**Who needs it**
- We build for a large appliance brand that renews our contract each year and tests every lot.
- Its customers want hard floors and rugs vacuumed and wiped daily, unattended.

**Product**
- A robot vacuum and mop with a charging dock and a drip tray.
- 300,000 sets a year.

**Cleaning**
- Suction of 10 mbar with the inlet closed.
- At least 300 ml of dust and 150 ml of water.
- A standing robot must not keep feeding water to the floor.
- It picks up hair and works on floors and rugs without being reset.

**Moving**
- At least 250 mm/s on hard floor.
- Crosses 20 mm door sills.
- Turns free in corners, feels furniture and stops before stairs.
- Finds its dock and charges by itself.

**Size and mass**
- Body at most 380 mm across (soft, flexible parts apart) and 105 mm high, to pass under furniture.
- Robot at most 4 kg without water.
- Docked on its tray, the set covers at most 420 × 480 mm of floor.

**Power**
- 14.4 V on board, rated power 33 W.
- 75 minutes of cleaning on one charge.
- The dock takes 100 to 240 V through an IEC 60320 C8 inlet.

**Handling**
- Carried with one hand; the grip takes 68 N, about twice the robot's weight.
- Emptying, filling, changing the cloth and clearing hair need no tools.

**Surroundings and standards**
- Dry rooms, with dust, hair, grit and wet floors.
- Household appliance safety to IEC 60335-1.

**Production and repair**
- Drives and the cleaning unit can be tested before final assembly and exchanged whole.
- Plugs must not fit where they could do harm.

---

**What the limits mean in newtons**

1. **Loads.** I budget 3.38 kg for the robot, or 33 N; a full tank adds 2 N. The grip load is 68 N. The drives must carry the robot over rugs and sills, and the front must stop short of a stair.

**A body that can turn where it stands**

2. **Round, with the wheel axle through the middle.** A square body of the permitted 380 mm sweeps a circle of 537 mm when it turns, so it jams in corners. A round one turns almost within its own outline. Radii of 176 mm at the bumper and 166 mm at the skirt give a body 344 mm long over the pad's clips and 93 mm high.

3. **Battery in front, water behind.** There is one caster, 132 mm ahead of the axle. The battery, about 240 g, sits 78 mm ahead of the axle. As far behind it, it would move the centre of mass back by 0.24 × 156 / 3.38 = 11 mm, more than the estimated lead of 10 mm, and the robot would sit on its tail. A full tank takes most of that lead: 2 N × 144 mm / 35 N = 8 mm.

**Grip on rugs and sills**

4. **Wheels on sprung arms, pivoted ahead.** Forward thrust at the floor then presses the tyre down; a pivot behind the wheel would unload it. The arm is 57 mm long and drops 31°, which lowers the tyre 57 × sin 31° = 29 mm. A spring of about 21 N on a 29 mm horn gives 21 × 29 / 57 = 11 N at the tyre. Two such forces are less than the weight on the wheels, so at a steady pace on flat floor the arms rest on their stops and the ride height is fixed.

5. **Three gear stages, 64 to 1.** A 3 W motor at 5,600 rpm could turn the 72 mm tyre at 87 rpm, or 330 mm/s; I run it at 80 rpm, or 300 mm/s. Rated wheel torque is 0.24 N m, so two wheels push with 2 × 0.24 / 0.036 = 13 N. At the current limit they could push with 55 N, more than the robot's weight, so the tyres slip before the motors stall.

6. **Ramps where the robot meets a sill.** The bumper's underside rises at 35° to about 22 mm, above a 20 mm edge. Skids on the cleaning head and caster and a lip on the pad plate follow it.

**Hair, dust and air**

7. **Two counter-rotating rubber rollers.** A bristle brush holds hair among its bristles; vanes give it less to hold on to. One 12,000 rpm motor drives both through 10 to 1, at 1,200 rpm. Two motors would add a second gearbox and set of leads.

8. **A floating head.** A fixed head would either drag on rugs or stand off hard floor. Four links, 24 mm long, keep the deck level as it moves 4 mm down and 5 mm up.

9. **A direct-driven blower.** A 44 mm impeller at 17,500 rpm has a tip speed of 40 m/s. The ideal pressure is 1.2 × 40² = 1,920 Pa, of which I expect about 55 %, or 1,050 Pa. A 30 mm impeller would need 25,700 rpm for the same tip speed.

**Water without a pump**

10. **Dust chamber and tank share one bin.** A pump in the bin would put electrical contacts on a part that is washed. Two felt wicks feed the pad instead. The tank is airtight, and its vent valve opens at 10 mbar. The water stands at most 71 mm above the floor, or 7 mbar, so its own weight can't open the valve; a pad that is wiped drier can. The tank holds about 200 ml (3,990 mm² × 52.5 mm, less draft and lid), and the chamber about 400 ml beside the filter.

**Furniture and stairs**

11. **A floating bumper and six downward sensors.** The bumper yields 4 mm to the rear and 3 mm sideways; two sprung levers centre it and trip optical switches. The front stair sensors look 15 mm ahead of the caster's contact when it trails. Stopping from 300 mm/s in that distance takes 0.3² / (2 × 0.015) = 3 m/s², before any delay. Just after reversing the caster leads, which leaves 5 mm, so the robot has to set off slowly.

**Energy and docking**

12. **Four 18650 cells in series.** They give 14.4 V × 1.8 Ah = 26 Wh. I estimate 20 W while cleaning, hence 78 minutes.

13. **Contacts under the nose.** Two bronze springs press on plates in the robot's belly, so the dock behind them needs only 138 × 52 mm. The mains module is a closed bought unit, and the dock's opaque shell is ABS V0.

**Lifting it**

14. **A handle flush with the top.** It swings up 35° onto two toes. At 68 N these carry at most 68 × 34.5 / 7.3 = 320 N, 160 N each, so deep ribs run from the knuckles to the grip.

**Making 300,000 sets**

- Top and bottom covers, chassis, bumper and wheel housings: injection-moulded PC-ABS, mostly 2 to 3 mm thick with 0.6° of draft. Slides form the hinges and side openings.
- Wheel arms, roller gearbox and impeller: PA6-GF30, for stiffness.
- Gears: moulded acetal and nylon, the side brush's with slides for its stud; motor pinions: turned and hobbed brass. One first-stage gear serves all four gearboxes.
- Panel, windows and bin: moulded PC.
- Tyres and roller sheaths: moulded rubber. Seals, wicks and pad: die-cut.
- Dock contacts, eject spring and charging plates: progressive dies. Headed pins and caster stem: cold-headed steel.
- Bought: motors, cells, sensors, camera, computer, filter, valve, mains module, screws and dowels.

**Leads and plugs**

- Wheel modules, head and side brush drive plug in as they are seated; the blower on the head has a lead of its own, plugged in by hand from below.
- Wheel leads leave the arm 7.5 mm from its pivot, so the full drop moves them only about 4 mm.
- Side and rear stair sensors have 5-pole plugs, which don't enter the powered 4-pole sockets.

**Order of assembly**

1. Build and test wheel modules, head, side brush drive, battery, caster, bin and dock.
2. Put sensors, levers, release button, computer and main board into the chassis.
3. Screw on the top cover; add buttons, panel, handle and faceplate.
4. From below, fit the head, wheel modules and side brush drive.
5. Hang the bumper and screw on its strip.
6. Lay in battery and charging plates, close the bottom cover, and add brush and caster.
7. Slide in the bin.

For service, the bin slides out to the rear, the roller guard unlatches, and the caster pulls out. With the bin and the side brush off, seven screws open the bottom cover, and the modules, once unscrewed, come out downward.

**Check against the brief**

- Body 380 × 105 mm: met, 344 × 93 mm.
- Mass 4 kg: met at the 3.38 kg budget; samples are to be weighed.
- Docked area 420 × 480 mm: met, 370 × 427 mm.
- 250 mm/s: met, 300 mm/s.
- Dust 300 ml and water 150 ml: met, about 400 and 200 ml.
- Suction 10 mbar: to be tested; the estimate has almost no margin, so the blower needs speed in reserve.
- No feeding at rest: to be tested, also in a warming room: 100 ml of trapped air swells by 3 ml over 10 K, and the pad has to hold the water this pushes out.
- Hair pick-up and work on rugs: to be tested without the pad, missed with it. The pad can't lift, so a wet one drags over rugs, and taking it off by hand would be a reset. It needs a powered lift, driven from the chassis to keep contacts off the bin; the height limit leaves 105 − 93 = 12 mm to make room for it.
- 20 mm sill: to be tested. Grip, not torque, is the doubt: the edge meets the tyre at arccos(16 / 36) = 64°, where friction alone would need a coefficient of 2. The 2 mm tread blocks have to hook the edge, or be made deeper.
- Turning in corners: met when it drives in nose first; with its side or rear against a wall, the nose needs up to 8 mm more. The controller has yet to be taught to steer it away from the wall by that much first. Feeling furniture, stopping at stairs and finding the dock: to be tested.
- 14.4 V: met, 4 × 3.6 V.
- 33 W: met at 14.4 V by a limit in the controller. With every motor at its rating, the outputs alone would add up to 33 W, before their losses and about 3 W for the electronics. So the controller reads the pack's current and slows the rollers, and on rugs the wheels, to keep the total draw within 33 W, as the blower needs its full speed for 10 mbar. At its driver's limit of 1.8 A the blower would take 1.8 × 14.4 = 26 W, or 29 W with the electronics, so the limit can be held. On full cells, at 16.8 V, it would take 30 W, or just over 33 W in all, so its driver's limit has to be lowered. Even 26 W would leave the other motors 33 − 29 = 4 W, too little to clean with, so the blower's real draw has to be measured, as has the loss in cleaning.
- 75 minutes: not shown; 78 rests on the estimated 20 W and is lost once the cells fade by 4 %, so they need more than 1.8 Ah.
- Mains range and C8 inlet: met by a 100 to 240 V module and a C8 inlet.
- Grip 68 N: to be tested at the toes.
- No tools: met for bin, filler cap, filter, pad, rollers, caster and side brush. A screw would hold the brush but need a driver, so its soft hub has a 3.1 mm hole that snaps over a 3.9 mm stud on the shaft; its hold has to be tested.
- Exchangeable, testable units: met for the wheel modules, the head and the side brush drive. With its mounting screws alone the drive's case would need a clamp for testing, so two screws of its own, clear of the gears, hold it shut.
- Safe plugs: missed. Some plugs with equal pole counts fit each other's sockets, and only the lengths and routes of their leads keep them apart. Sockets that could do harm when swapped need keys of their own, as a plug with fewer poles can still enter a wider socket; this means more types to stock. The keyed types have to be chosen, and the board's edge laid out for them.
- IEC 60335-1: to be tested.
- Wet floors: to be tested; the blower's plug sits just above the belly and needs a seal if splashes reach it.
- 300,000 a year: not shown; the processes suit it, but cavities, cycle times and suppliers' capacity have to be worked out.

Four more weak spots stay open. The pad plate's front lip covers about half of the exhaust slots, so the airflow must be measured with the pad on, and the lip notched if it chokes. With a full tank the caster carries almost nothing, less than 0.5 N, and the dock's contacts, pushing up with about 2 N, may lift the nose slightly; weight has to move forward. The arm covers bear the wheel springs all their life and may creep; the stress in their horns has to be worked out. The side brush and wheel gears run in plain bearings, whose wear in grit needs a life test, and bushes if they fail it.

Not yet in the model that follows:

- Needed before release: safe plugs, the pad's lift, cells of more capacity, a blower with speed in reserve and a lower current limit, and more weight in front.

design.py (build123d, millimetres) builds the pieces and their assembly, and ends with product, the parts list, where each made piece names the folder of its shop programs. Its other words: bodies: what moves as one, the first standing still; joins: how the copies of a body hold; joints: a tree, each at 0 in the pose drawn; stops: copies that meet at the end of a range; loops: pins that close a linkage; couples: gears, screws, belts and cables; followers: pushed along until they touch; rolls: how it runs on the floor; springs: their two ends; cables: drawn only; order: each copy with the way it comes from, and how far; show: about six seconds of the product at work; along: threaded on before the wire is fixed; bends: pressed aside as the other moves; limbs: a latch, tab or flap that bends as part of its piece; yearly: how many are made in a year; spec: the ratings, loads, sizes and flows of such a product; drives: what moves each axis. Part 1 of 5:

FILE: design.py
"""Robot vacuum and mop with its charging dock and drip tray. x to the robot's right, y forward, z up from what the tyres stand on."""
from math import acos, asin, atan2, cos, degrees, dist, hypot, pi, radians, sin, sqrt, tan

from build123d import *


# ---------------------------------------------------------------- general
WALL, THICK, DRAFT = 2, 3, 0.6  # walls of covers, walls that carry
LEAN = tan(radians(DRAFT))
SEAM = 0.04  # gap at a spigot that is welded; the ridge that melts is left off
PILOT, CLEAR = {2.2: 1.7, 2.9: 2.3}, {2.2: 2.5, 2.9: 3.3}  # holes for thread-forming screws
SIDES = (1, -1)  # right, left
PIN_D, PIN_L, PIN_HEAD = 3, 8, (5.5, 1.2)  # the headed, knurled pin of links, levers and guard
HANDLE_PIN_L, AXLE_PIN_L = 14, 24

# ---------------------------------------------------------------- skin
SKIRT_R, SKIRT_Z, SKIRT_END, CREASE_Z = 166, 17, 1, 83
RIM_R, RIM_Z = 156, 86
ROOF_Z, ROOF_FRONT_R = 78.6, 152  # underside of the top cover
SEAT_Z, SKIRT_T, FACE_T = ROOF_Z + THICK, 2.6, 2.4
CROWN = [(75, 87.5), (130, 86.5), (150, 84)]  # radius and height of the faceplate's top
FACE_R = CROWN[-1][0]
PANEL_R, PANEL_Z, PANEL_FRONT = 70.3, 86.5, 91
DISH = [(74, 19, -32, -26, 2.8, 2.8), (77.5, 31, -39, -13, 14, 7), (81.5, 45, -47.5, 2, 30, 10), (84.5, 58, -58, 15, 50, 11), (86.6, 68, -68, 24, 66, 11)]  # z, half width, rear, front, corner radii
CAMERA_AT, CAMERA_TILT, CAMERA_PANE = (0, -39.5, 78.6), 30, (38, 14.5)
BUTTON_Y, BUTTON_X, MAIN_D, KEY_D, RING_D, KEY_TRAVEL, KEY_PLAY = 59, 41, 35, 14, 38.2, 0.3, 0.4
KEYS = [(0, BUTTON_Y), (BUTTON_X, BUTTON_Y), (-BUTTON_X, BUTTON_Y)]
LIGHT_PIPES = [(s * 19.4, BUTTON_Y) for s in SIDES]
HANDLE_REAR, HANDLE_AXIS, HANDLE_LUG_X, HANDLE_LIFT, RECESS_Z = 104, (138.5, 78.5), (30, 35), 35, 75
RECESS_T, KNUCKLE_W, TOE, HANDLE_RIB = 3.4, 4, 7.3, 2  # the toes bear 150 N when the robot hangs from its handle
FINGER_HALF, FINGER_R, FINGER_BLEND = 67.5, 6, 4  # the trough behind the handle
FACE_HOOKS, PANEL_HOOKS, HOOK_Z, HOOK_W = [(116, -76), (116, 84)], [(66, -6), (66, 84)], 75, 5  # on the right, and mirrored
BUMPER_R, BUMPER_WALL, BUMPER_Z, BUMPER_CREASE, BUMPER_LIP, BUMPER_TRAVEL = 176, 3, 17.5, 71, 154, 4
BUMPER_END, BUMPER_FLAT_Y = (166, 7), 44
NOSE_Z, NOSE_SLOPE, NOSE_SHIFT = 22.5, 35, 12  # the ramp under the nose meets a 20 mm sill; its centre lies behind the robot's, so it runs out at the sides
BAND_Z, BAND_END, BAND_DEPTH = (39, 68), 50, 1.7  # the infrared window
TURRET_Y, TURRET_D, TURRET_Z = 150, 19, (RIM_Z, 90.5, 93)
BIN_X, BIN_FACE_X, BIN_Z, BIN_FRONT, BIN_BEVEL = (-68, 104), -70, (15.5, 73), -73, 1.2
RELEASE_ANGLES, RELEASE_Z, RELEASE_DIP = (-43.7, -33), (20.2, 72.6), (-35.3, 46, 9, 28)
SKIRT_NOTCH = (-32, -17, 19.5)
PAD_R, PAD_HALF, PAD_FRONT, PAD_T, PLATE_TOP, PAD_PRESS = 167, 131, -80, 4, 8.5, 0.5
DOCK_HALF, DOCK_Y, DOCK_TOP, DOCK_CORNER, DOCK_PANE = 69, (177, 229), 87, 8, (22, 62, 77.5)
TRAY_R, TRAY_Y, TRAY_T, TRAY_HALF, TRAY_END = 185, -9, 2.5, 78.5, 232.5

# ---------------------------------------------------------------- chassis
FLOOR_Z, FLOOR_FRONT_R, FLOOR_REAR_R = 18, 161, 163
FLOOR_TOP = FLOOR_Z + THICK
BELLY_Z, BELLY_R = 11, 150
HEAD_BAY, HEAD_ROOF = (102.6, -62, 36.2), 61
BATTERY_Y, BATTERY, BATTERY_Z, CELL_PITCH = 78, (83, 47, 44), 13.2, 18.6  # as far forward as the caster lets it, against the weight of the tank
BATTERY_ROOF = BATTERY_Z + BATTERY[2] + 0.3
BATTERY_PLUG = (-10, 70)
TOP_POSTS = [(s * 82, -54) for s in SIDES] + [(s * 104, 66) for s in SIDES]
BELLY_SCREWS = [(52, 101), (-52, 101), (155, -8), (-155, -8), (122, -78), (-121, -59), (-95, -114)]  # two stand by the bumper's ends, which bear on the cover; the last one goes into the top cover
FRAME_SCREWS = [(s * x, y) for s in SIDES for x, y in ((56, 44), (109, -55))]
WHEEL_SCREWS = [(66, 62), (122, -47.5), (138, -47.5)]
STRIP_ANGLES, STRIP_SCREW_R, STRIP_END_SCREW, STRIP_R, STRIP_SEAT = (31, 52, 74, 84), 169, (163.6, 15), 156, 21
BUMPER_PEGS, BUMPER_PEG_D, BUMPER_SWAY = [(s * 72, 133) for s in SIDES], 7, 3
LEVER_AT, LEVER_NOSE, LEVER_Z, LEVER_SEAT, EYE_AT = (82, 131), 68.5, (24.5, 27.5), (60, 139), (70, 120)
FLAG_LEAD = 10  # degrees from the middle of the lever's flag to the sensor's beam, which it cuts at half the bumper's stroke
SPRING_D, SPRING_WIRE, SPRING_L = 5, 0.4, 15
WALL_EYE_R, WALL_EYE_Z, WALL_EYE_ANGLES = 157.5, 48, [90 + 18 * k for k in range(-3, 4)]
HOMING_ANGLES, HOMING_SQUINT, TURRET_PLUG_ANGLE = (81, 99), 4, 85.5  # each homing receiver looks through an aperture that is set off to its own side
CLIFF, SIDE_CLIFF, CLIFF_Z = (26, 8), (156, 36), 17.7
CLIFF_HOLDER, CLIFF_EYE, CLIFF_BAFFLE = (20.2, 5.5, 6.3), (5, 19), 1.6  # emitter and receiver stand so far from the middle and the floor; their beams cross on the floor
CHARGE_AT, CHARGE, CHARGE_T, CHARGE_Z, CHARGE_PIN_D = (40, 120), (15, 18), 0.5, 10.5, 3
TRACKER_AT, TRACKER_D, TRACKER_ROOF, TRACKER_SCREW = (-84, 98), 25, 30, 9
CASTER_Y, CASTER_TRAIL, CASTER_D, CASTER_W, FORK_R, CASTER_ROOF, STEM_D = 132, 5, 22, 18, 19.5, 30, 5
RELEASE_AT, RELEASE_TURN, CATCH = (110.5, -108.5), 12, (105.2, -118)
RELEASE_PIN, RELEASE_HUB_TOP, CATCH_TOP = (4, 40), 52, 34.5
RELEASE_SEAT = (129.3, -93.5)
BIN_PLAY, BIN_KEY_X, BIN_KEY_Y, BIN_KEY_DEPTH = 0.8, -54, -124, 1.3  # one rib in a groove of the lid guides the bin, close to the blower's seal; the side rails stand clear
EJECT_AT, EJECT_Z, EJECT_W, EJECT_T, EJECT_R, EJECT_FREE = (48, -59.5), 69, 15, 0.6, 2.4, 11
RIB_TOP, CHASSIS_RIBS = 44, [((10, 103), (10, 113)), ((28, 103), (28, 128)), ((44, 54), (73, 54)), ((44, 82), (73, 72)), ((104, -64), (131, -64)), ((131, -42), (131, -64))]

# ---------------------------------------------------------------- boards
BOARD, BOARD_Z, BOARD_T = (70, -8, 84), 66, 1.6
BOARD_TOP = BOARD_Z + BOARD_T
BOARD_HOLE = 2.7
BOARD_SCREWS = [(s * x, y) for s in SIDES for x, y in ((52, 12), (22, 45), (55, 72))]
SOCKET_PITCH, SOCKET_DEPTH, SOCKET_H = 2, 7.6, 4.8  # JST PH, side entry
SOCKETS = {  # poles, place of the mouth, the way it faces
    "right wheel": (8, (BOARD[0], 56), 0), "left wheel": (8, (-BOARD[0], 56), 180),
    "right cliffs": (5, (BOARD[0], 30), 0), "left cliffs": (5, (-BOARD[0], 30), 180),  # their plugs are too wide for the powered sockets of head and computer
    "side brush": (2, (BOARD[0], 76), 0), "blower": (2, (-BOARD[0], 8), 180),
    "head": (4, (58, BOARD[1]), -90), "speaker": (2, (38, BOARD[1]), -90), "bin": (2, (18, BOARD[1]), -90), "computer": (4, (-45, BOARD[1]), -90),
    "charge": (2, (0, BOARD[2]), 90), "right front": (10, (19, BOARD[2]), 90), "left front": (10, (-19, BOARD[2]), 90), "tracker": (6, (-41, BOARD[2]), 90),
    "beacons": (6, (41, BOARD[2]), 90)}
SOCKET_POLES = sorted({poles for poles, _, _ in SOCKETS.values()})
COMPUTER_AT, COMPUTER, COMPUTER_Z, COMPUTER_SCREW = (-46, -36), (45, 32, 3.5), 66.5, 18
SPEAKER_AT, SPEAKER_D = (38, -40), 28
WHEEL_PLUG, HEAD_PLUG, BLOWER_PLUG, PLUG_RISE = (95, 54), (64, -55.5), (-126, -86), 6  # modules plug in as they are seated
REED_AT = (18, -62.3)
MAGNET_AT = (REED_AT[0] + 6, 59)  # its pole faces one end of the reed: 3 mT along the blades, which close at 1 to 2

# ---------------------------------------------------------------- gears and motors
PINION, WHEEL, SHIFT, BACKLASH = 12, 48, 0.3, 0.06
MODULES = (0.5, 0.6, 0.8)  # first, second and third stage
LEVELS = ((2.4, 5.2), (5.5, 9), (9.3, 14.3))  # their faces, from the motor's face
CENTRES = [m * (PINION + WHEEL) / 2 for m in MODULES]
SHAFT_D = 2  # gear pins
FACE_370 = {"shaft": 2, "reamer": 2.03, "boss": (6.4, 1.7), "thread": 3, "pitch": 0.5, "apart": 17}  # face of a 370 motor; the pinion's bore leaves room for retaining compound
FACE_385 = {"shaft": 2.3, "reamer": 2.36, "boss": (10, 2.2), "thread": 2.5, "pitch": 0.45, "apart": 16}  # face of a 365 or 385 motor
MOTOR_370, MOTOR_385, MOTOR_365 = (24.4, 30.8), (27.7, 38), (27.7, 32.6)

# ---------------------------------------------------------------- drive wheels
TYRE_D, TYRE_W, TRACK, RIM_D, TREADS = 72, 19, 235, 62, 20
ARM_L, ARM_X, ARM_R, ARM_DROP = sum(CENTRES), 128, (14.3, 23), 31
PIVOT = (ARM_L, TYRE_D / 2)
ARM_TOP, SLEEVE_L = LEVELS[2][1] + 0.4, 41
ARM_SCREWS = [(u, s * v) for u, v in ((22, 14.6), (40, 17.3)) for s in SIDES]
HOUSING_X, HOUSING_Y, HOUSING_BOX, HOUSING_Z = (105, 149.3), (-40, 74), (74.7, 38.6), (16, 57.5)
HORN_W, HORN_H, SPRING_X, SPRING_Y = 6, 29, 141, -36
HORN_EYE, SPRING_PEG = (3.4, HORN_H - 1.8), (4.2, 2.4)  # thickness and foot of the horn's eye, and the housing's peg: each takes a loop of the spring
SWITCH_AT, SWITCH, SWITCH_Z = (131.5, PIVOT[0]), (5.8, 12.8, 6.5), 56.8
CAM_R, CAM_DWELL, CAM_W = 16.3, 22, 6  # the arm's cam holds the drop switch in until the wheel hangs 25 of its 29 mm
WHEEL_LEAD_HOLE = (80, 54)
WELL_ROOF, BOX_ROOF = 73, 63.5
TYRE_DOME, TYRE_ROOF = (TYRE_W + 5, 30), 74.5  # the well's roof is raised over the tyre

# ---------------------------------------------------------------- cleaning head
ROLLER_Y, ROLLER_Z, ROLLER_D, ROLLER_L, CORE_D, VANES, VANE_TWIST = (2, -28), 15, 29.6, 172, 18, 6, 50
ROLLER_TEETH, IDLER_TEETH, PEGS = 30, 36, ((4, 5), (6, 5.5))  # square and hexagonal pegs: sides, across flats
PEG_L, PEG_LAND, PEG_TAPER, ROLLER_TILT = 6, 2.2, 10, 5.5  # the pegs taper beyond a short land, so that a roller tilts out by its idle end
SHEATH_L, SHEATH_X, CORE_GAP = 166, -1.5, 0.8  # the sheaths end 1.9 short of the guard's rail, and the bare cores run over it
DECK_Z, DECK_R, DECK_WALL, DECK_X, CAP = 6, 16.2, 1.8, (-94.3, 86.5), 12
DECK_TOP = ROLLER_Z + DECK_R + DECK_WALL
DECK_Y = (ROLLER_Y[1] - DECK_R - DECK_WALL, ROLLER_Y[0] + DECK_R + DECK_WALL)
DECK_SCREWS = [(DECK_Y[1] + 3, ROLLER_Z), (DECK_Y[0] - 3, ROLLER_Z)]
HEAD_MOTOR, GEARBOX_SCREWS, GEARBOX_TOP = (21, 41.5), [(3, 48.5), (-13, 44.5), (-13, 8)], LEVELS[1][1] + 0.4
THRUST_D, THRUST_Z = (12.4, 7), (LEVELS[1][0] - 0.05, LEVELS[1][1] + 0.25)  # the faces of case and cover that the rollers' gears run between
HEAD_LIP, MOTOR_PAD = 0.95, 0.5  # the cover's lip lies in a rebate, outside the teeth; the pad keeps the motor's boss off the first gear
LINK_L, LINK_Y, LINK_Z, LINK_X, LINK_W, FLOAT = 24, 30, (37.5, 50.5), (36.7, 39.7), 6.6, (-4, 5)
FRAME_HALF, FRAME_Y, FRAME_Z = 101.8, (-61.5, 35.6), (16, 44)
THROAT, DUCT, PORT = (30, -21, -5), (34, -57, -2, 52), (30, 38.5, 50)
GUARD_Z, GUARD_AXIS, GUARD_LUG_X, GUARD_OPEN, LATCH_X = 3.2, (23.7, 10.5), 52, 96, -70
SKID_SLOPE, SKID_END, SKIDS, GUARD_LIP = 38, 32.2, (10, 30, 74), 2.2  # the guard's lip and the deck's skids lift the head over a sill
BLOWER_SHAFT = 11
BLOWER_AT, IMPELLER_D, BLADES, SCROLL_DEPTH, SCROLL_FEET = (-70.5, -92.5, 47), 44, 9, 16.5, (-17, 11)  # tips at 40 m/s: about 1050 Pa shut, 4 l/s at work
VOLUTE_R, VOLUTE_TONGUE, VOLUTE_MOUTH, IMPELLER_EYE, SHROUD_Z = (23.5, 35), 15.3, -25, 21, (2.8, 4)
SHELF_RIB = (BLOWER_AT[0] - SCROLL_DEPTH - 3.5, BLOWER_AT[0] - SCROLL_DEPTH - 1.5, 32)  # its two faces and its top

# ---------------------------------------------------------------- side brush
BRUSH_AT, BRUSH_R, BRUSH_ANGLE, BRUSH_SLOPE = (113, 96), 69, -31, 27
TUFT_T, TUFT_PRESS = 1.8, 1  # the floor bends the bristles' tips up by so much
BRUSH_ROOF = FLOOR_Z + GEARBOX_TOP + WALL
BRUSH_SCREWS = [(15, s * 15.4) for s in SIDES]
BRUSH_COVER_SCREWS = [(9, -15.6), (29, 15.4)]  # they hold the case shut before it is mounted

# ---------------------------------------------------------------- inside the bin and the dock
TANK_WALL, DOOR_AXIS, FILL_AT, FILL_D = -131, (101, -69.7), (20, -146), 14
FILL_TAB, VENT_AT, VENT_D = 20, (48, -141), 4
MOUTH, DOOR_CATCH = (-63.2, 93.5, 21.8, 66.5), (-35, -82)
WICKS, WICK_D = [(s * 42, -143) for s in SIDES], 6
PLATE_SCREWS = [(-40, -100), (76, -100), (0, -121)]
PAD_CLIPS, CLIP_TOP, STUD = [(0, -PAD_R + 5), (106, -105), (-106, -105)], PAD_T + 1.6, (8, 19)
BIN_T, FILTER, FILTER_Z, FILTER_CAM, FILTER_KEY = 2.5, (12, 52, 44), 22, 1.3, 1.2
DOCK_TOWERS, DOCK_POSTS, DOCK_BOARD_Z = [(s * 57, 212) for s in SIDES], [(s * 26, 191) for s in SIDES], 66
CONTACT_Y, CONTACT_Z, CONTACT_W, CONTACT_T, CONTACT_R, CONTACT_FREE = 186, 7, 8, 0.8, 2, 10
CONTACT_TIP, SHROUD_TOP = 112, 8.6
BEAM_X, BEAM_SLOT = 14, 4  # the outer beacons stand behind the edges of two masks, and the middle one behind the slot between them
SUPPLY_AT, SUPPLY, SUPPLY_EAR, INLET_Z, MAINS_PLUG = (0, 210), (84, 26, 26), (46, 6), 42, (-24, 217)


# ================================================================ sketches
def snug(d):
    """The moulded hole for a knurled pin: one per cent under its plain size."""
    return d - int(d) / 100


def polar(r, angle, centre=(0, 0)):
    return (centre[0] + r * cos(radians(angle)), centre[1] + r * sin(radians(angle)))


def rect(x0, x1, y0, y1, r=0):
    with BuildSketch() as s:
        with Locations(((x0 + x1) / 2, (y0 + y1) / 2)):
            RectangleRounded(abs(x1 - x0), abs(y1 - y0), r) if r else Rectangle(abs(x1 - x0), abs(y1 - y0))
    return s.sketch


def oblong(w, h, at=(0, 0), r=0):
    return rect(at[0] - w / 2, at[0] + w / 2, at[1] - h / 2, at[1] + h / 2, r)


def disc(d, *places):
    with BuildSketch() as s:
        with Locations(*(places or [(0, 0)])):
            Circle(d / 2)
    return s.sketch


def ring(outer, inner, *places):
    return disc(outer, *places) - disc(inner, *places)


def poly(*points):
    area = sum(p[0] * q[1] - q[0] * p[1] for p, q in zip(points, points[1:] + points[:1]))
    with BuildSketch() as s:
        Polygon(*(points if area > 0 else points[::-1]), align=None)
    return s.sketch


def flats(sides, across):
    return poly(*(polar(across / 2 / cos(pi / sides), (k + 0.5) * 360 / sides) for k in range(sides)))


def hull(*circles):
    """A taut outline round circles (x, y, r), given anticlockwise."""
    pairs = list(zip(circles, circles[1:] + circles[:1]))
    out = [degrees(atan2(b[1] - a[1], b[0] - a[0]) - acos((a[2] - b[2]) / dist(a[:2], b[:2]))) for a, b in pairs]
    with BuildSketch() as s:
        with BuildLine():
            for k, (a, b) in enumerate(pairs):
                ThreePointArc(*(polar(a[2], out[k - 1] + f * ((out[k] - out[k - 1]) % 360), a) for f in (0, 0.5, 1)))
                Line(polar(a[2], out[k], a), polar(b[2], out[k], b))
        make_face()
    return s.sketch


def bar(p, q, w):
    return hull((*p, w / 2), (*q, w / 2))


def stadium(length, w, at=(0, 0)):
    return bar((at[0] - (length - w) / 2, at[1]), (at[0] + (length - w) / 2, at[1]), w)


def sector(r0, r1, a0, a1):
    with BuildSketch() as s:
        with BuildLine():
            for r in (r0, r1):
                ThreePointArc(polar(r, a0), polar(r, (a0 + a1) / 2), polar(r, a1))
            for a in (a0, a1):
                Line(polar(r0, a), polar(r1, a))
        make_face()
    return s.sketch


def both(sketch):
    """A sketch and its image on the left side."""
    return sketch + sketch.mirror(Plane.YZ)


def teeth(module, count, shift=0.0):
    """Involute spur teeth of 20 degrees; the first one points along x."""
    pitch = module * count / 2
    base, tip, root = pitch * cos(radians(20)), pitch + module * (1 + shift), pitch - module * (1.25 - shift)
    inv = lambda r: tan(acos(min(base / r, 1))) - acos(min(base / r, 1))
    half = lambda r: degrees((pi / 2 + 2 * shift * tan(radians(20))) / count - BACKLASH / 2 / pitch + inv(pitch) - inv(r))
    flank = (root, (max(base, root) + tip) / 2 - 0.15 * module, tip)
    edges = []
    for a in (k * 360 / count for k in range(count)):
        rise, fall = [polar(r, a - half(r)) for r in flank], [polar(r, a + half(r)) for r in flank[::-1]]
        edges += [Edge.make_three_point_arc(*rise), Edge.make_line(rise[-1], fall[0]), Edge.make_three_point_arc(*fall), Edge.make_line(fall[-1], polar(root, a + 360 / count - half(root)))]
    return Face(Wire(edges))


def mesh(phase, count, at, other_count, other_at):
    """The angle at which a gear stands to mesh with one at the given angle."""
    way = degrees(atan2(other_at[1] - at[1], other_at[0] - at[0]))
    return way + 180 + 180 / other_count - (phase - way) * count / other_count


# ================================================================ features
ACROSS = Plane.YZ  # sketches in (y, z), depths along x
ALONG = Plane.XZ  # sketches in (x, z), depths along -y


def prism(sketch, z0, z1, lean=None, on=Plane.XY):
    """The sketch extruded from z0 to z1. Deeper than 3 it narrows toward z1 by the draft, unless lean says otherwise."""
    lean = DRAFT * (abs(z1 - z0) > 3.01) if lean is None else lean
    solids = []
    for face in sketch.faces():
        solid = Solid.extrude(face.moved(Pos(0, 0, z0)), (0, 0, z1 - z0))
        if lean:
            solid = solid.draft([f for f in solid.faces() if abs(f.normal_at().Z) < 0.01], Plane((0, 0, z0), z_dir=(0, 0, z1 - z0)), lean)
        solids.append(solid.transform_shape(on.reverse_transform))
    return Part(solids)


def lathe(*profile, at=(0, 0)):
    """A profile (r, z) revolved about the upright axis through at."""
    with BuildPart() as p:
        revolve(Plane.XZ * poly(*profile), Axis.Z)
    return p.part.rotate(Axis.Z, 77).translate((*at, 0))


def pad(*args, **words):
    add(prism(*args, **words))


def pocket(*args, **words):
    add(prism(*args, **words), mode=Mode.SUBTRACT)


def trim(solid):
    add(solid, mode=Mode.SUBTRACT)


def keep(solid):
    add(solid, mode=Mode.INTERSECT)


def hole(d, places, z0, z1, lead=0.0, on=Plane.XY):
    """Straight holes from z0 to z1, with a lead-in chamfer at z0."""
    way = 1 if z1 > z0 else -1
    mouth = [(d / 2 + lead, z0), (d / 2, z0 + way * lead)] if lead else [(d / 2, z0)]
    add([on.location * lathe((0, z0), *mouth, (d / 2, z1), (0, z1), at=p) for p in places], mode=Mode.SUBTRACT)


def screw_boss(size, places, z0, z1, depth):
    """Bosses from z0 to z1 with a pilot hole from their free end."""
    pad(disc(2.1 * size + 2 * LEAN * abs(z1 - z0), *places), z0, z1)
    hole(PILOT[size], places, z1, z1 + (depth if z0 > z1 else -depth), 0.3)


# ================================================================ places
def frame(origin, x_dir=(1, 0, 0), z_dir=(0, 0, 1)):
    return Plane(origin, x_dir=x_dir, z_dir=z_dir).location


def spot(place, x=0, y=0, z=0):
    return [round(v, 3) for v in (place * Pos(x, y, z)).position]


def way(place, x=0, y=0, z=1):
    return [round(v, 4) for v in (place * Pos(x, y, z)).position - place.position]


DOWN = Rot(180, 0, 0)
ROBOT = Pos(0, 0, TRAY_T)  # the robot and its dock stand on the tray
CAMERA = Pos(*CAMERA_AT) * Rot(-CAMERA_TILT, 0, 0)
ARMS = {s: ROBOT * frame((s * ARM_X, *PIVOT), (0, -1, 0), (s, 0, 0)) for s in SIDES}
BRUSH = ROBOT * frame((*BRUSH_AT, BRUSH_ROOF), (-1, 0, 0), (0, 0, -1))
GEARBOX = ROBOT * frame((DECK_X[1], 0, 0), (0, 1, 0), (1, 0, 0))
BLOWER = ROBOT * frame(BLOWER_AT, (0, -1, 0), (-1, 0, 0))
ARM_AXES = [(sum(CENTRES[:k]), 0) for k in range(4)]  # motor, two compound gears, wheel
BRUSH_AXES = [(CENTRES[0] + CENTRES[1], 0), (CENTRES[1], 0), (0, 0)]  # motor, compound gear, brush
ROLLER_AXES = [(y, ROLLER_Z) for y in ROLLER_Y]
IDLER_GAP, IDLER_REACH = MODULES[1] * IDLER_TEETH, MODULES[1] * (IDLER_TEETH + ROLLER_TEETH) / 2
IDLER_AXES = [(sum(ROLLER_Y) / 2 + s * IDLER_GAP / 2, ROLLER_Z + sqrt(IDLER_REACH**2 - ((ROLLER_Y[0] - ROLLER_Y[1] - IDLER_GAP) / 2) ** 2)) for s in SIDES]


def meeting(p, rp, q, rq):
    """The point at rp from p and rq from q, on the right of the line from p to q."""
    d = dist(p, q)
    return polar(rp, degrees(atan2(q[1] - p[1], q[0] - p[0]) - acos((rp**2 + d**2 - rq**2) / (2 * rp * d))), p)


HEAD_COMPOUND = meeting(IDLER_AXES[0], MODULES[1] * ((PINION + IDLER_TEETH) / 2 + SHIFT), HEAD_MOTOR, CENTRES[0])
CLIFFS = [(polar(147, 75), -15), (polar(147, 105), 15), (SIDE_CLIFF, 90), ((-SIDE_CLIFF[0], SIDE_CLIFF[1]), 90), (polar(157, -25), 65), (polar(157, 205), -65)]  # place, turn
STRIP_SCREWS = [(s * x, y) for s in SIDES for x, y in (polar(STRIP_SCREW_R, a) for a in STRIP_ANGLES)]
STRIP_ENDS = [(s * STRIP_END_SCREW[0], STRIP_END_SCREW[1]) for s in SIDES]
WALL_EYES, HOMING_EYES = ([polar(WALL_EYE_R, a) for a in angles] for angles in (WALL_EYE_ANGLES, HOMING_ANGLES))
TURRET_PLUG = polar(WALL_EYE_R, TURRET_PLUG_ANGLE)
CHARGE_PLATES = [(s * CHARGE_AT[0], CHARGE_AT[1]) for s in SIDES]
BRUSH_MOTOR = (BRUSH_AT[0] - BRUSH_AXES[0][0], BRUSH_AT[1])
LEVER_MID = sum(LEVER_Z) / 2


def mate_length(poles):
    return 2 * poles + 4


def socket_hole(poles):
    """Panel cut-outs of the blind-mate connectors; the plug floats 0.2 each way."""
    return oblong(6.1, mate_length(poles) + 0.1)


def plug_hole(poles):
    return oblong(4.4, mate_length(poles) - 2.6)


def cliff_holes(play):
    return Sketch([Pos(*p) * Rot(0, 0, a) * stadium(CLIFF[0] + play, CLIFF[1] + play).face() for p, a in CLIFFS])


# ================================================================ top cover and what it carries
def cover_room():
    """All that lies inside the skirt and under the roof."""
    inner = SKIRT_R - SKIRT_T
    return lathe((0, SKIRT_Z), (inner, SKIRT_Z), (inner - LEAN * 64.5, CREASE_Z - 1.8), (RIM_R + 2.6, RIM_Z - 3), (RIM_R + 2.5, ROOF_Z), (0, ROOF_Z))


def skirt_openings():
    """The mouth of the bin's bay, with the release button's corner, and the notches over the rear cliff sensors."""
    top, splay = BIN_Z[1] + 0.6, LEAN * 60
    left = BIN_FACE_X - 0.6
    with BuildSketch() as corner:
        add(poly((-45, SKIRT_Z - 1), (splay, SKIRT_Z - 1), (0, top), (-45, top)))
        fillet(corner.vertices().sort_by_distance((0, top))[0], 9)
    with BuildPart() as p:
        pad(poly((left - splay, SKIRT_Z - 1), (112, SKIRT_Z - 1), (112, top), (left, top)), 114, 180, 0, ALONG)
        add(Rot(0, 0, RELEASE_ANGLES[1] + 0.5) * prism(corner.sketch, 155.6, 180, 0, ACROSS))
        pad(both(sector(160, 172, SKIRT_NOTCH[0] - 2, SKIRT_NOTCH[1])), SKIRT_Z - 1, SKIRT_NOTCH[2])
    return p.part


def handle_rod():
    return prism(disc(PIN_D + 0.2, HANDLE_AXIS), -200, 200, 0, ACROSS)


def trough(grow, z0, z1):
    """The handle's seat, whose floor blends into its walls."""
    with BuildPart() as p:
        pad(rect(-PANEL_R + 1 - grow, PANEL_R - 1 + grow, PANEL_FRONT - grow, 175, FINGER_R + grow), z0, z1)
        fillet(p.faces().sort_by(Axis.Z)[0].edges(), FINGER_BLEND + grow / 2)
    return p.part


def handle_recess():
    return trough(0, SEAT_Z, RECESS_Z)


def make_top_cover():
    y, z = HANDLE_AXIS
    with BuildPart() as p:
        # skirt and rim, round the rear half
        add(lathe((0, SKIRT_Z), (SKIRT_R, SKIRT_Z), (SKIRT_R - LEAN * (CREASE_Z - SKIRT_Z), CREASE_Z), (RIM_R + 1.5, RIM_Z), (RIM_R, RIM_Z), (RIM_R - 0.1, SEAT_Z), (0, SEAT_Z)))
        trim(cover_room())
        keep(prism(rect(-200, 200, -200, SKIRT_END), SKIRT_Z, 90))
        trim(skirt_openings())
        pad(disc(2 * ROOF_FRONT_R), ROOF_Z, SEAT_Z)
        # sunk seat of the handle, with its hinge lugs
        add(trough(WALL, ROOF_Z, RECESS_Z - RECESS_T) & prism(disc(2 * ROOF_FRONT_R - 2), ROOF_Z, 60))
        trim(handle_recess())
        add(prism(both(rect(*HANDLE_LUG_X, y - 3.55, y + 3.55)), RECESS_Z, z + 4) & prism(disc(7.2, HANDLE_AXIS) + rect(y - 4, y + 4, RECESS_Z - 1, z), -50, 50, 0, ACROSS))
        trim(handle_rod())
        pocket(bar((0, TURRET_Y - 12), (0, TURRET_Y + 5), 9), RECESS_Z - RECESS_T, RECESS_Z)
        # ribs under the faceplate
        ribs = ring(203, 200.6) + [Rot(0, 0, a) * rect(80, 128, -0.6, 0.6) for a in range(-195, 16, 30)]
        pad(ribs - rect(-76, 76, 0, 160), SEAT_Z, SEAT_Z + 2.2)
        # ribs and rails of the bin's bay, and the boss for the bottom cover
        pad(Sketch([oblong(1.4, 90, (x, -117)).face() for x in range(-54, 100, 16)]) & disc(2 * 158), ROOF_Z, BIN_Z[1] + 0.3)
        pad(bar((BIN_KEY_X, BIN_KEY_Y), (BIN_KEY_X, BIN_FRONT + 3), 2), ROOF_Z, BIN_Z[1] - BIN_KEY_DEPTH)
        pad(bar((BIN_X[0] - 1.4, -140), (BIN_X[0] - 1.4, -68), 1.6) + bar((BIN_X[1] + BIN_PLAY + 1.2, -106), (BIN_X[1] + BIN_PLAY + 1.2, -68), 2), ROOF_Z, 68)
        # the two ribs that back the blower against its seal
        back = BLOWER_AT[0] - SCROLL_DEPTH - 0.1
        backing = poly((back - 7, ROOF_Z), (back, ROOF_Z), (back - 0.1, 69), (back - 1.5, 66), (back - 3, 66))
        add(prism(backing, 60, 130, 0, ALONG) & prism(Sketch([rect(back - 9, back + 1, BLOWER_AT[1] + v - 1, BLOWER_AT[1] + v + 1).face() for v in (-10, 10)]), ROOF_Z, 60))
        screw_boss(2.9, BELLY_SCREWS[-1:], ROOF_Z, FLOOR_Z, 9)
        pocket(disc(4.6, BELLY_SCREWS[-1]), SEAT_Z, FLOOR_Z + 16)
        # upper seat of the release button's pin
        pad(disc(7.1, RELEASE_AT), ROOF_Z, RELEASE_HUB_TOP + 0.3)
        hole(RELEASE_PIN[0] + 0.1, [RELEASE_AT], RELEASE_HUB_TOP + 0.3, FLOOR_Z + 1.3 + RELEASE_PIN[1], 0.3)
        pocket(disc(3.2, RELEASE_AT), FLOOR_Z + 1.3 + RELEASE_PIN[1], ROOF_Z - 1)
        # openings for the camera's dish, the buttons, the light pipes, hooks and screws
        pocket(hull((-5, -5, 55), (5, -5, 55), (50, 10, 10), (-50, 10, 10)) + disc(6.5, *KEYS) + disc(3.4, *LIGHT_PIPES), SEAT_Z, ROOF_Z)
        for x, v in FACE_HOOKS + PANEL_HOOKS:
            pad(both(rect(x + 0.03, x + 1.8, v - 3.5, v + 3.5)), ROOF_Z, HOOK_Z)
            pocket(both(rect(x - 2.1, x + 0.03, v - HOOK_W / 2 - 0.1, v + HOOK_W / 2 + 0.1)), SEAT_Z, ROOF_Z)
        hole(CLEAR[2.9], TOP_POSTS, SEAT_Z, ROOF_Z)
    return p.part


def crown(drop=0.0, inset=0.0):
    """The solid under the faceplate's top."""
    (r0, z0), (r1, z1), (r2, z2) = CROWN
    return lathe((0, SEAT_Z), (r2 - inset + 0.05, SEAT_Z), (r2 - inset, z2 - drop + inset / 8), (r1, z1 - drop), (r0 - 10, z0 - drop + (z0 - z1) * 10 / (r1 - r0)), (0, z0 - drop + (z0 - z1) * 10 / (r1 - r0)))


def u_shape(r, front=180):
    return disc(2 * r) + rect(-r, r, 0, front) - rect(-r - 1, r + 1, front, front + 200)


def hooks(places, top):
    """Snap hooks whose barbs point outward; their sloping backs let a pried cover go."""
    for x, y in places:
        side = poly((x - 2, top), (x + 0.55, top), (x + 0.55, SEAT_Z), (x, SEAT_Z), (x, HOOK_Z), (x + 0.53, HOOK_Z - 0.3), (x + 0.53, HOOK_Z - 0.7), (x - 0.3, HOOK_Z - 2.2), (x - 2, HOOK_Z - 2.2))
        add(prism(both(side), -y - 5, -y + 5, 0, ALONG) & prism(both(rect(x - 1.3, x + 1, y - HOOK_W / 2, y + HOOK_W / 2)), top, HOOK_Z - 2.2))


def make_faceplate():  # its fine radial grain is a texture of the mould
    with BuildPart() as p:
        add(crown())
        pocket(u_shape(PANEL_R + 0.3), SEAT_Z, 90, -DRAFT)
        pocket(u_shape(PANEL_R + 0.1), PANEL_Z - 0.1, 88.5, -76)  # bevel along the panel
        trim(crown(FACE_T, 4) - prism(u_shape(PANEL_R + 2.4), SEAT_Z, 90, -DRAFT))
        hooks(FACE_HOOKS, 83.6)
    return p.part


def dish(drop=0.0):
    with BuildPart() as p:
        loft([Pos(0, 0, z - drop) * hull((big - half, rear + big, big), (half - big, rear + big, big), (half - small, front - small, small), (small - half, front - small, small)) for z, half, rear, front, big, small in DISH])
    return p.part


def camera_slab(grow, low, high):
    """An upright oblong between two planes of the camera's window."""
    return prism(stadium(CAMERA_PANE[0] + 2 * grow, CAMERA_PANE[1] + 2 * grow, CAMERA_AT), 60, 100, 0) & (CAMERA * prism(oblong(80, 80), low, high, 0))


def make_panel():
    under = PANEL_Z - WALL
    with BuildPart() as p:
        # its two ears frame the trough behind the handle
        finger = rect(-FINGER_HALF, FINGER_HALF, PANEL_FRONT, HANDLE_REAR + 20, FINGER_R)
        pad(u_shape(PANEL_R, HANDLE_REAR - 0.5) - finger, SEAT_Z, PANEL_Z)
        pocket(finger, PANEL_Z - 0.9, PANEL_Z + 0.1, -45)
        pocket(u_shape(PANEL_R - 1.6, PANEL_FRONT - 1.8), SEAT_Z, under)
        hooks(PANEL_HOOKS, under + 0.1)
        add(dish(WALL))
        trim(dish())
        # bezel and seat of the camera's window
        add(camera_slab(2, -3.4, 0.3))
        trim(camera_slab(0, -1.2, 6))
        trim(camera_slab(-2, -8, 0))
        # dished seat of the main button; holes for the two small ones
        pad(disc(48, KEYS[0]), under, under - 0.8)
        trim(lathe((0, 82), (RING_D / 2 + 0.1, 82), (RING_D / 2 + 0.1, PANEL_Z - 1.6), (23, PANEL_Z), (0, PANEL_Z), at=KEYS[0]))
        hole(KEY_D + 0.4, KEYS[1:], PANEL_Z, under)
    return p.part


def make_camera_window():
    with BuildPart() as p:
        add(camera_slab(-0.1, -1.2, 0.3).translate(-Vector(CAMERA_AT)))
    return p.part


def handle_bore():
    return prism(disc(snug(PIN_D), HANDLE_AXIS), -100, 100, 0, ACROSS)


def make_handle():
    y, z = HANDLE_AXIS
    toe = polar(z - RECESS_Z, HANDLE_LIFT - 90, polar(TOE, HANDLE_LIFT, HANDLE_AXIS))
    inner, outer = HANDLE_LUG_X[0] - 0.2, HANDLE_LUG_X[1] + 0.2
    outline = lambda g: (rect(-PANEL_R + 0.3 + g, PANEL_R - 0.3 - g, HANDLE_REAR + g, 170) & disc(2 * (FACE_R - 0.3 - g))) - disc(30 + 2 * g, (0, TURRET_Y))
    with BuildPart() as p:
        pad(outline(0), SEAT_Z + 0.5, 90)
        keep(crown(0.6))
        trim(prism(outline(1.8), SEAT_Z + 0.5, 90) & crown(2.4))
        # a knuckle on each side of each lug, the inner one with the toe that stops the lifted handle; the ribs that it rests on
        side = disc(6.4, HANDLE_AXIS) + poly((y - 4, 84), (y - 4, z + 1), polar(3.1, 215, HANDLE_AXIS), polar(3.1, HANDLE_LIFT - 90, HANDLE_AXIS), toe, (toe[0] + 0.3, 84))
        plan = rect(inner - KNUCKLE_W, inner, y - 3.5, toe[0] + 0.06) + rect(outer, outer + KNUCKLE_W, y - 3.5, y + 4)
        add(prism(both(plan), 83.35, z - 4) & prism(side, -50, 50, 0, ACROSS))
        pad(both(rect(52, 53.4, HANDLE_REAR + 6, HANDLE_REAR + 22)), 85, RECESS_Z)
        # a deep rib carries each knuckle back to the grip, and a cross rib ties them
        web = poly((y - 1.5, 84.5), (y - 1.5, RECESS_Z + 0.9), (y - 10, RECESS_Z + 0.9), (HANDLE_REAR + 1, SEAT_Z + 0.7), (HANDLE_REAR + 1, 84.5))
        ribs = Sketch([oblong(HANDLE_RIB, 40, (x, y - 19)).face() for x in (inner - KNUCKLE_W / 2, outer + KNUCKLE_W / 2)])
        add(prism(both(ribs), 84.5, RECESS_Z) & prism(web, -50, 50, 0, ACROSS) & (crown(1.5) + prism(oblong(300, 300), RECESS_Z, SEAT_Z + 1, 0)))
        pad(rect(-52.7, 52.7, HANDLE_REAR + 11, HANDLE_REAR + 12.4), 85, SEAT_Z - 1.5)
        trim(handle_bore())
    return p.part


KEY_TOP = BOARD_TOP + 5  # top of the switches' plungers
MAIN_FOOT, KEY_FOOT = 82.7 - KEY_PLAY, 83.5 - KEY_PLAY  # undersides of the flanges that keep the buttons in


def key_stem(top):
    pad(disc(6.1), top, KEY_TOP - 1, DRAFT)
    hole(3.65, [(0, 0)], KEY_TOP - 1, KEY_TOP)
    pocket(disc(2.4), KEY_TOP, top - 0.5)


def make_main_button():
    r = MAIN_D / 2
    with BuildPart() as p:
        add(lathe((0, 84.2), (r - 1.6, 84.2), (r - 1.5, MAIN_FOOT), (r + 1, MAIN_FOOT), (r + 1, MAIN_FOOT + 1), (r, MAIN_FOOT + 1), (r, 85.4), (r - 0.6, 85.9), (0, 85.9)))
        key_stem(84.2)
    return p.part


def make_small_button():
    r = KEY_D / 2
    with BuildPart() as p:
        add(lathe((0, KEY_FOOT), (r + 1.3, KEY_FOOT), (r + 1.3, KEY_FOOT + 1), (r, KEY_FOOT + 1), (r, PANEL_Z), (0, PANEL_Z)))
        with Locations((0, 0, PANEL_Z + 21)):
            Sphere(22, mode=Mode.SUBTRACT)
        key_stem(KEY_FOOT)
    return p.part


def make_light_ring():
    r = MAIN_D / 2
    with BuildPart() as p:
        add(lathe((r + 1.3, SEAT_Z), (21, SEAT_Z), (21, 83.7), (RING_D / 2, 83.7), (RING_D / 2, 85.5), (r + 0.2, 85.5), (r + 0.2, 83.7), (r + 1.3, 83.7)))
        pad(disc(3, *((x, y - BUTTON_Y) for x, y in LIGHT_PIPES)) - disc(MAIN_D + 2.7), SEAT_Z, BOARD_TOP + 3)
    return p.part

# ================================================================ bumper
def bumper_outline(inset=0.0):
    """A circle whose sides are flattened toward the skirt."""
    r = BUMPER_R - inset
    corner = (sqrt(BUMPER_R**2 - BUMPER_FLAT_Y**2), BUMPER_FLAT_Y)
    slope = (corner[0] - BUMPER_END[0]) / (corner[1] - BUMPER_END[1])
    side = [(BUMPER_END[0] - inset + slope * (y - BUMPER_END[1]), y) for y in (-10, 190)]
    with BuildSketch() as s:
        add(disc(2 * r) & poly(*side, *((-x, y) for x, y in side[::-1])))
        fillet([v for v in s.vertices() if v.Y > 20 and abs(v.X) > 100], 60 - inset)
    return s.sketch


def bumper_body(inset=0.0):
    """The bumper as a solid, or what lies inset from its wall and its sloping top."""
    with BuildPart() as p:
        with BuildSketch(Plane.XZ):
            with BuildLine():
                top = ThreePointArc((BUMPER_LIP + 1, RIM_Z - 0.8 * inset), (166 - 0.55 * inset, 80 - 0.75 * inset), (BUMPER_R + 1 - 0.7 * inset, BUMPER_CREASE - 1.5 - 0.6 * inset))
                Polyline(top @ 1, (BUMPER_R + 1, BUMPER_Z), (0, BUMPER_Z), (0, RIM_Z - 0.8 * inset), top @ 0)
            make_face()
        revolve(axis=Axis.Z)
    return p.part.rotate(Axis.Z, -90) & prism(bumper_outline(inset), BUMPER_Z, 90)


def band(play=0.0):
    h = BAND_Z[1] - BAND_Z[0] - 2 * play
    return prism(rect(BAND_END + play, 220, BAND_Z[0] + play, BAND_Z[1] - play, h / 2 - 2), -200, 200, 0, ACROSS)


def nose_ramp(lift=0.0):
    """All that lies under the strip, or under a surface so far above its underside."""
    low, tip, slope = BUMPER_Z - WALL + lift, BUMPER_R + NOSE_SHIFT, tan(radians(NOSE_SLOPE))
    knee = tip - (NOSE_Z - BUMPER_Z + WALL) / slope
    return Pos(0, -NOSE_SHIFT) * Rot(0, 0, 180) * lathe((0, 0), (tip + 4, 0), (tip + 4, NOSE_Z + lift + 4 * slope), (knee, low), (0, low))


BUMPER_BOSS_TOP = STRIP_SEAT + WALL + 10.5


def make_bumper():
    with BuildPart() as p:
        add(bumper_body())
        trim(band() - prism(bumper_outline(BAND_DEPTH), BUMPER_Z, 90))
        pocket(disc(2 * BUMPER_LIP), 80, 90, 0)
        pad(disc(TURRET_D + 2, (0, TURRET_Y)), RIM_Z - 5, RIM_Z)
        trim(bumper_body(BUMPER_WALL))
        keep(prism(rect(-200, 200, BUMPER_END[1], 200), BUMPER_Z, 90))
        hole(12, [(0, TURRET_Y)], RIM_Z, RIM_Z - BUMPER_WALL)
        # apertures of the wall sensors and homing receivers, and bosses for the strip
        apertures = [polar(174, a)[0] for a in WALL_EYE_ANGLES] + [x + s * HOMING_SQUINT for s, (x, _) in zip(SIDES, HOMING_EYES)]
        pocket(Sketch([oblong(13, 12, (x, WALL_EYE_Z + 3), 2).face() for x in apertures]), -60, -200, 0, ALONG)
        bosses = Sketch([bar(q, (q[0] * 1.03, q[1] * 1.03), 5).face() for q in STRIP_SCREWS])
        add(prism(bosses, BUMPER_BOSS_TOP, STRIP_SEAT + WALL) & bumper_body(1))
        add(prism(disc(5.8, *STRIP_ENDS), 84, BUMPER_Z, 0.52) & bumper_body(1))
        hole(PILOT[2.2], STRIP_SCREWS, STRIP_SEAT + WALL, STRIP_SEAT + WALL + 7.5, 0.3)
        hole(PILOT[2.2], STRIP_ENDS, BUMPER_Z, BUMPER_Z + 7.5, 0.3)
        trim(nose_ramp(WALL))
    return p.part


def make_bumper_window():
    mid = sum(BAND_Z) / 2
    lean = LEAN * (mid - BUMPER_Z)
    section = (bumper_outline(lean - 0.3) - bumper_outline(BAND_DEPTH + lean)) & rect(-200, 200, 30, 200)
    with BuildPart() as p:
        pad(section, mid, BAND_Z[1])
        pad(section, mid, BAND_Z[0])
        keep(band(0.25))
    return p.part


def make_bumper_strip():
    low, stop_r, side = BUMPER_Z - WALL, FLOOR_FRONT_R + BUMPER_TRAVEL, SIDE_CLIFF[0] + CLIFF[1] / 2 + BUMPER_SWAY + 0.2
    with BuildPart() as p:
        # the front, and a tongue at each end, slide between the chassis and the bottom cover
        outline = bumper_outline(0.4) & rect(-200, 200, BUMPER_END[1], 200)
        tongues = both(rect(HOUSING_X[1] + BUMPER_SWAY + 1.2, 170, BUMPER_END[1] - 1, STRIP_END_SCREW[1] + 3.8, 2))
        ears = Sketch([bar((x, y + 2), (x, y + 12), BUMPER_PEG_D + 2 * BUMPER_SWAY + 6).face() for x, y in BUMPER_PEGS])
        inner = ((disc(2 * 167.7) + both(sector(160, 170.3, 5, 28.5))) & rect(-side, side, -10, 200)) - sector(STRIP_R, 180, 49, 131) - disc(8.4, *STRIP_SCREWS) - tongues - ears
        add((prism(outline - inner, low, NOSE_Z + 4) & nose_ramp(WALL)) - nose_ramp())
        # the rib that ends the stroke on the chassis' edge; the lip that hands a sill on to the bottom cover
        pad(sector(stop_r, stop_r + 1.8, 55, 125), BUMPER_Z - 0.3, FLOOR_TOP)
        add(Rot(0, 0, 180) * lathe((stop_r - 2.4, low), (stop_r - 2.2, low - 2), (stop_r - 1.6, low - 2), (stop_r + 0.9, low)) & prism(sector(150, 170, 55, 125), low, low - 3.1))
        # cups that sink the screws' heads behind the ramp
        add(prism(disc(7.4, *STRIP_SCREWS), low + 0.5, STRIP_SEAT + WALL) - nose_ramp(1))
        pocket(disc(4.9, *STRIP_SCREWS), low, STRIP_SEAT)
        hole(CLEAR[2.2], STRIP_SCREWS, STRIP_SEAT, STRIP_SEAT + WALL)
        hole(CLEAR[2.2], STRIP_ENDS, low, BUMPER_Z)
        # the levers push the V of these windows onto the chassis' pegs, which centres the bumper; a hit from the side slides it back along one flank
        r, a, b = BUMPER_PEG_D / 2, BUMPER_SWAY, BUMPER_TRAVEL + 0.5
        pocket(Sketch([hull((x, y, r), (x + a, y + a, r), (x + a, y + b, r), (x - a, y + b, r), (x - a, y + a, r)).face() for x, y in BUMPER_PEGS]), low, BUMPER_Z)
    return p.part


def make_turret_lens():
    r, (z0, z1, _) = TURRET_D / 2, TURRET_Z
    with BuildPart() as p:
        # the wall of its conical pit mirrors the dock's beams from all round down into the receiver
        add(lathe((0, z0 + 1.1), (4, z0 + 1.1), (4, z0 - WALL), (6 - SEAM, z0 - WALL), (6 - SEAM, z0 + 1.1), (r - 2, z0 + 1.1), (r - 2, z0), (r, z0), (r, z0 + 1), (r - 0.6, z0 + 1.5), (r - 0.7, z1),
                  (r - 3.9, z1), (r - 3.9, z1 + 0.6), (3.4, z1 + 0.6), (0, z1 - 2.8)))
    return p.part


def make_turret_cap():
    r, (_, z1, z2) = TURRET_D / 2, TURRET_Z
    with BuildPart() as p:
        add(lathe((0, z1 + 0.7), (r - 3.85, z1 + 0.7), (r - 3.85, z1), (r, z1), (r, z2 - 0.5), (r - 0.5, z2), (0, z2)))
    return p.part


def make_bumper_lever():
    nose = polar(BUMPER_R - BUMPER_WALL - LEAN * (LEVER_Z[1] - BUMPER_Z) - 3.02, LEVER_NOSE)
    flag = polar(dist(LEVER_AT, EYE_AT), degrees(atan2(EYE_AT[1] - LEVER_AT[1], EYE_AT[0] - LEVER_AT[0])) - FLAG_LEAD, LEVER_AT)
    x, y = LEVER_SEAT
    with BuildPart() as p:
        outline = bar(LEVER_AT, nose, 6) + disc(8, LEVER_AT) + rect(x - 3, x + 14, y, y + 4) + rect(x - 1.2, x + 1.2, y - 2.5, y) + bar((76, 138), flag, 3.5)
        pad(Pos(-LEVER_AT[0], -LEVER_AT[1]) * outline, -1.5, 1.5)
        hole(PIN_D + 0.2, [(0, 0)], -1.5, 1.5)
    return p.part


# ================================================================ chassis and bottom cover
def wheel_outline(grow):
    """The plan of the right wheel's housing."""
    (x0, x1), (y0, y1), (bx, by) = HOUSING_X, HOUSING_Y, HOUSING_BOX
    with BuildSketch() as s:
        add(rect(x0 - grow, x1 + grow, y0 - grow, y1 + grow) + rect(bx - grow, x0 + 10, by - grow, y1 + grow))
        fillet([v for v in s.vertices() if v.X > x1 - 5], 3 + grow)
    return s.sketch


def wells(grow):
    """Each well's plan and the height of its roof."""
    half, rear, front = HEAD_BAY
    wheel = wheel_outline(0.6 + grow)
    high = wheel & poly((90, -50), (160, -50), (160, 61 + grow), (135 - grow, 61 + grow), (135 - grow, 34 + grow), (90, 34 + grow))
    return [(rect(-half - grow, half + grow, rear - grow, front + grow, 1 + grow), HEAD_ROOF), (both(wheel), BOX_ROOF), (both(high), WELL_ROOF),
            (both(oblong(TYRE_DOME[0] + 2 * grow, TYRE_DOME[1] + 2 * grow, (TRACK / 2, 0), 2 + grow)), TYRE_ROOF),
            (oblong(BATTERY[0] + 1.4 + 2 * grow, BATTERY[1] + 1.4 + 2 * grow, (0, BATTERY_Y), 2 + grow), BATTERY_ROOF),
            (bar(BRUSH_AT, BRUSH_MOTOR, 37.4 + 2 * grow), BRUSH_ROOF), (disc(MOTOR_370[0] + 1.8 + 1.5 * grow, BRUSH_MOTOR), BOX_ROOF),
            (disc(2 * (FORK_R + 1 + grow), (0, CASTER_Y)) + disc(TRACKER_D + 2 * grow, TRACKER_AT), CASTER_ROOF)]


def port_notch():
    """Where the suction port and the rib of the blower's shelf pass through the bay's rear wall."""
    y0, y1 = HEAD_BAY[1] - 6, HEAD_BAY[1] + 3
    return prism(rect(-PORT[0] - 9, PORT[0] + 9, y0, y1), FLOOR_Z, HEAD_ROOF - 3) + prism(rect(SHELF_RIB[0] - 0.8, SHELF_RIB[1] + 0.8, y0, y1), FLOOR_Z, SHELF_RIB[2] + 0.6)


def spring_cradle(place):
    """A seat for a coil spring that points along y from place."""
    add(place * prism(rect(-4.4, 4.4, -2.1, 3), FLOOR_TOP, LEVER_MID + 3))
    trim(place * prism(rect(-2.7, 2.7, -0.03, 4), LEVER_MID + 3, LEVER_MID - SPRING_D / 2 - 0.1))


RELEASE_PUSH = 150  # direction in which the release button's spring lies
RELEASE_SPRING = Pos(*polar(SPRING_L, RELEASE_PUSH, RELEASE_SEAT)) * Rot(0, 0, RELEASE_PUSH + 90)
RELEASE_ARM = polar(SKIRT_R - 4.5, -40)
RELEASE_STOP = Pos(*RELEASE_AT) * Rot(0, 0, degrees(atan2(RELEASE_ARM[1] - RELEASE_AT[1], RELEASE_ARM[0] - RELEASE_AT[0])) + RELEASE_TURN) * Pos(10, 5.95)
RELEASE_POST = tuple(RELEASE_STOP.position)[:2]
RELEASE_TAIL = polar(12.5, degrees(atan2(RELEASE_POST[1] - RELEASE_AT[1], RELEASE_POST[0] - RELEASE_AT[0]) + asin(4.45 / dist(RELEASE_POST, RELEASE_AT))), RELEASE_AT)  # arm and tail fork round one post
BUMPER_SPRINGS = [Pos(s * LEVER_SEAT[0], LEVER_SEAT[1] - SPRING_L) for s in SIDES]
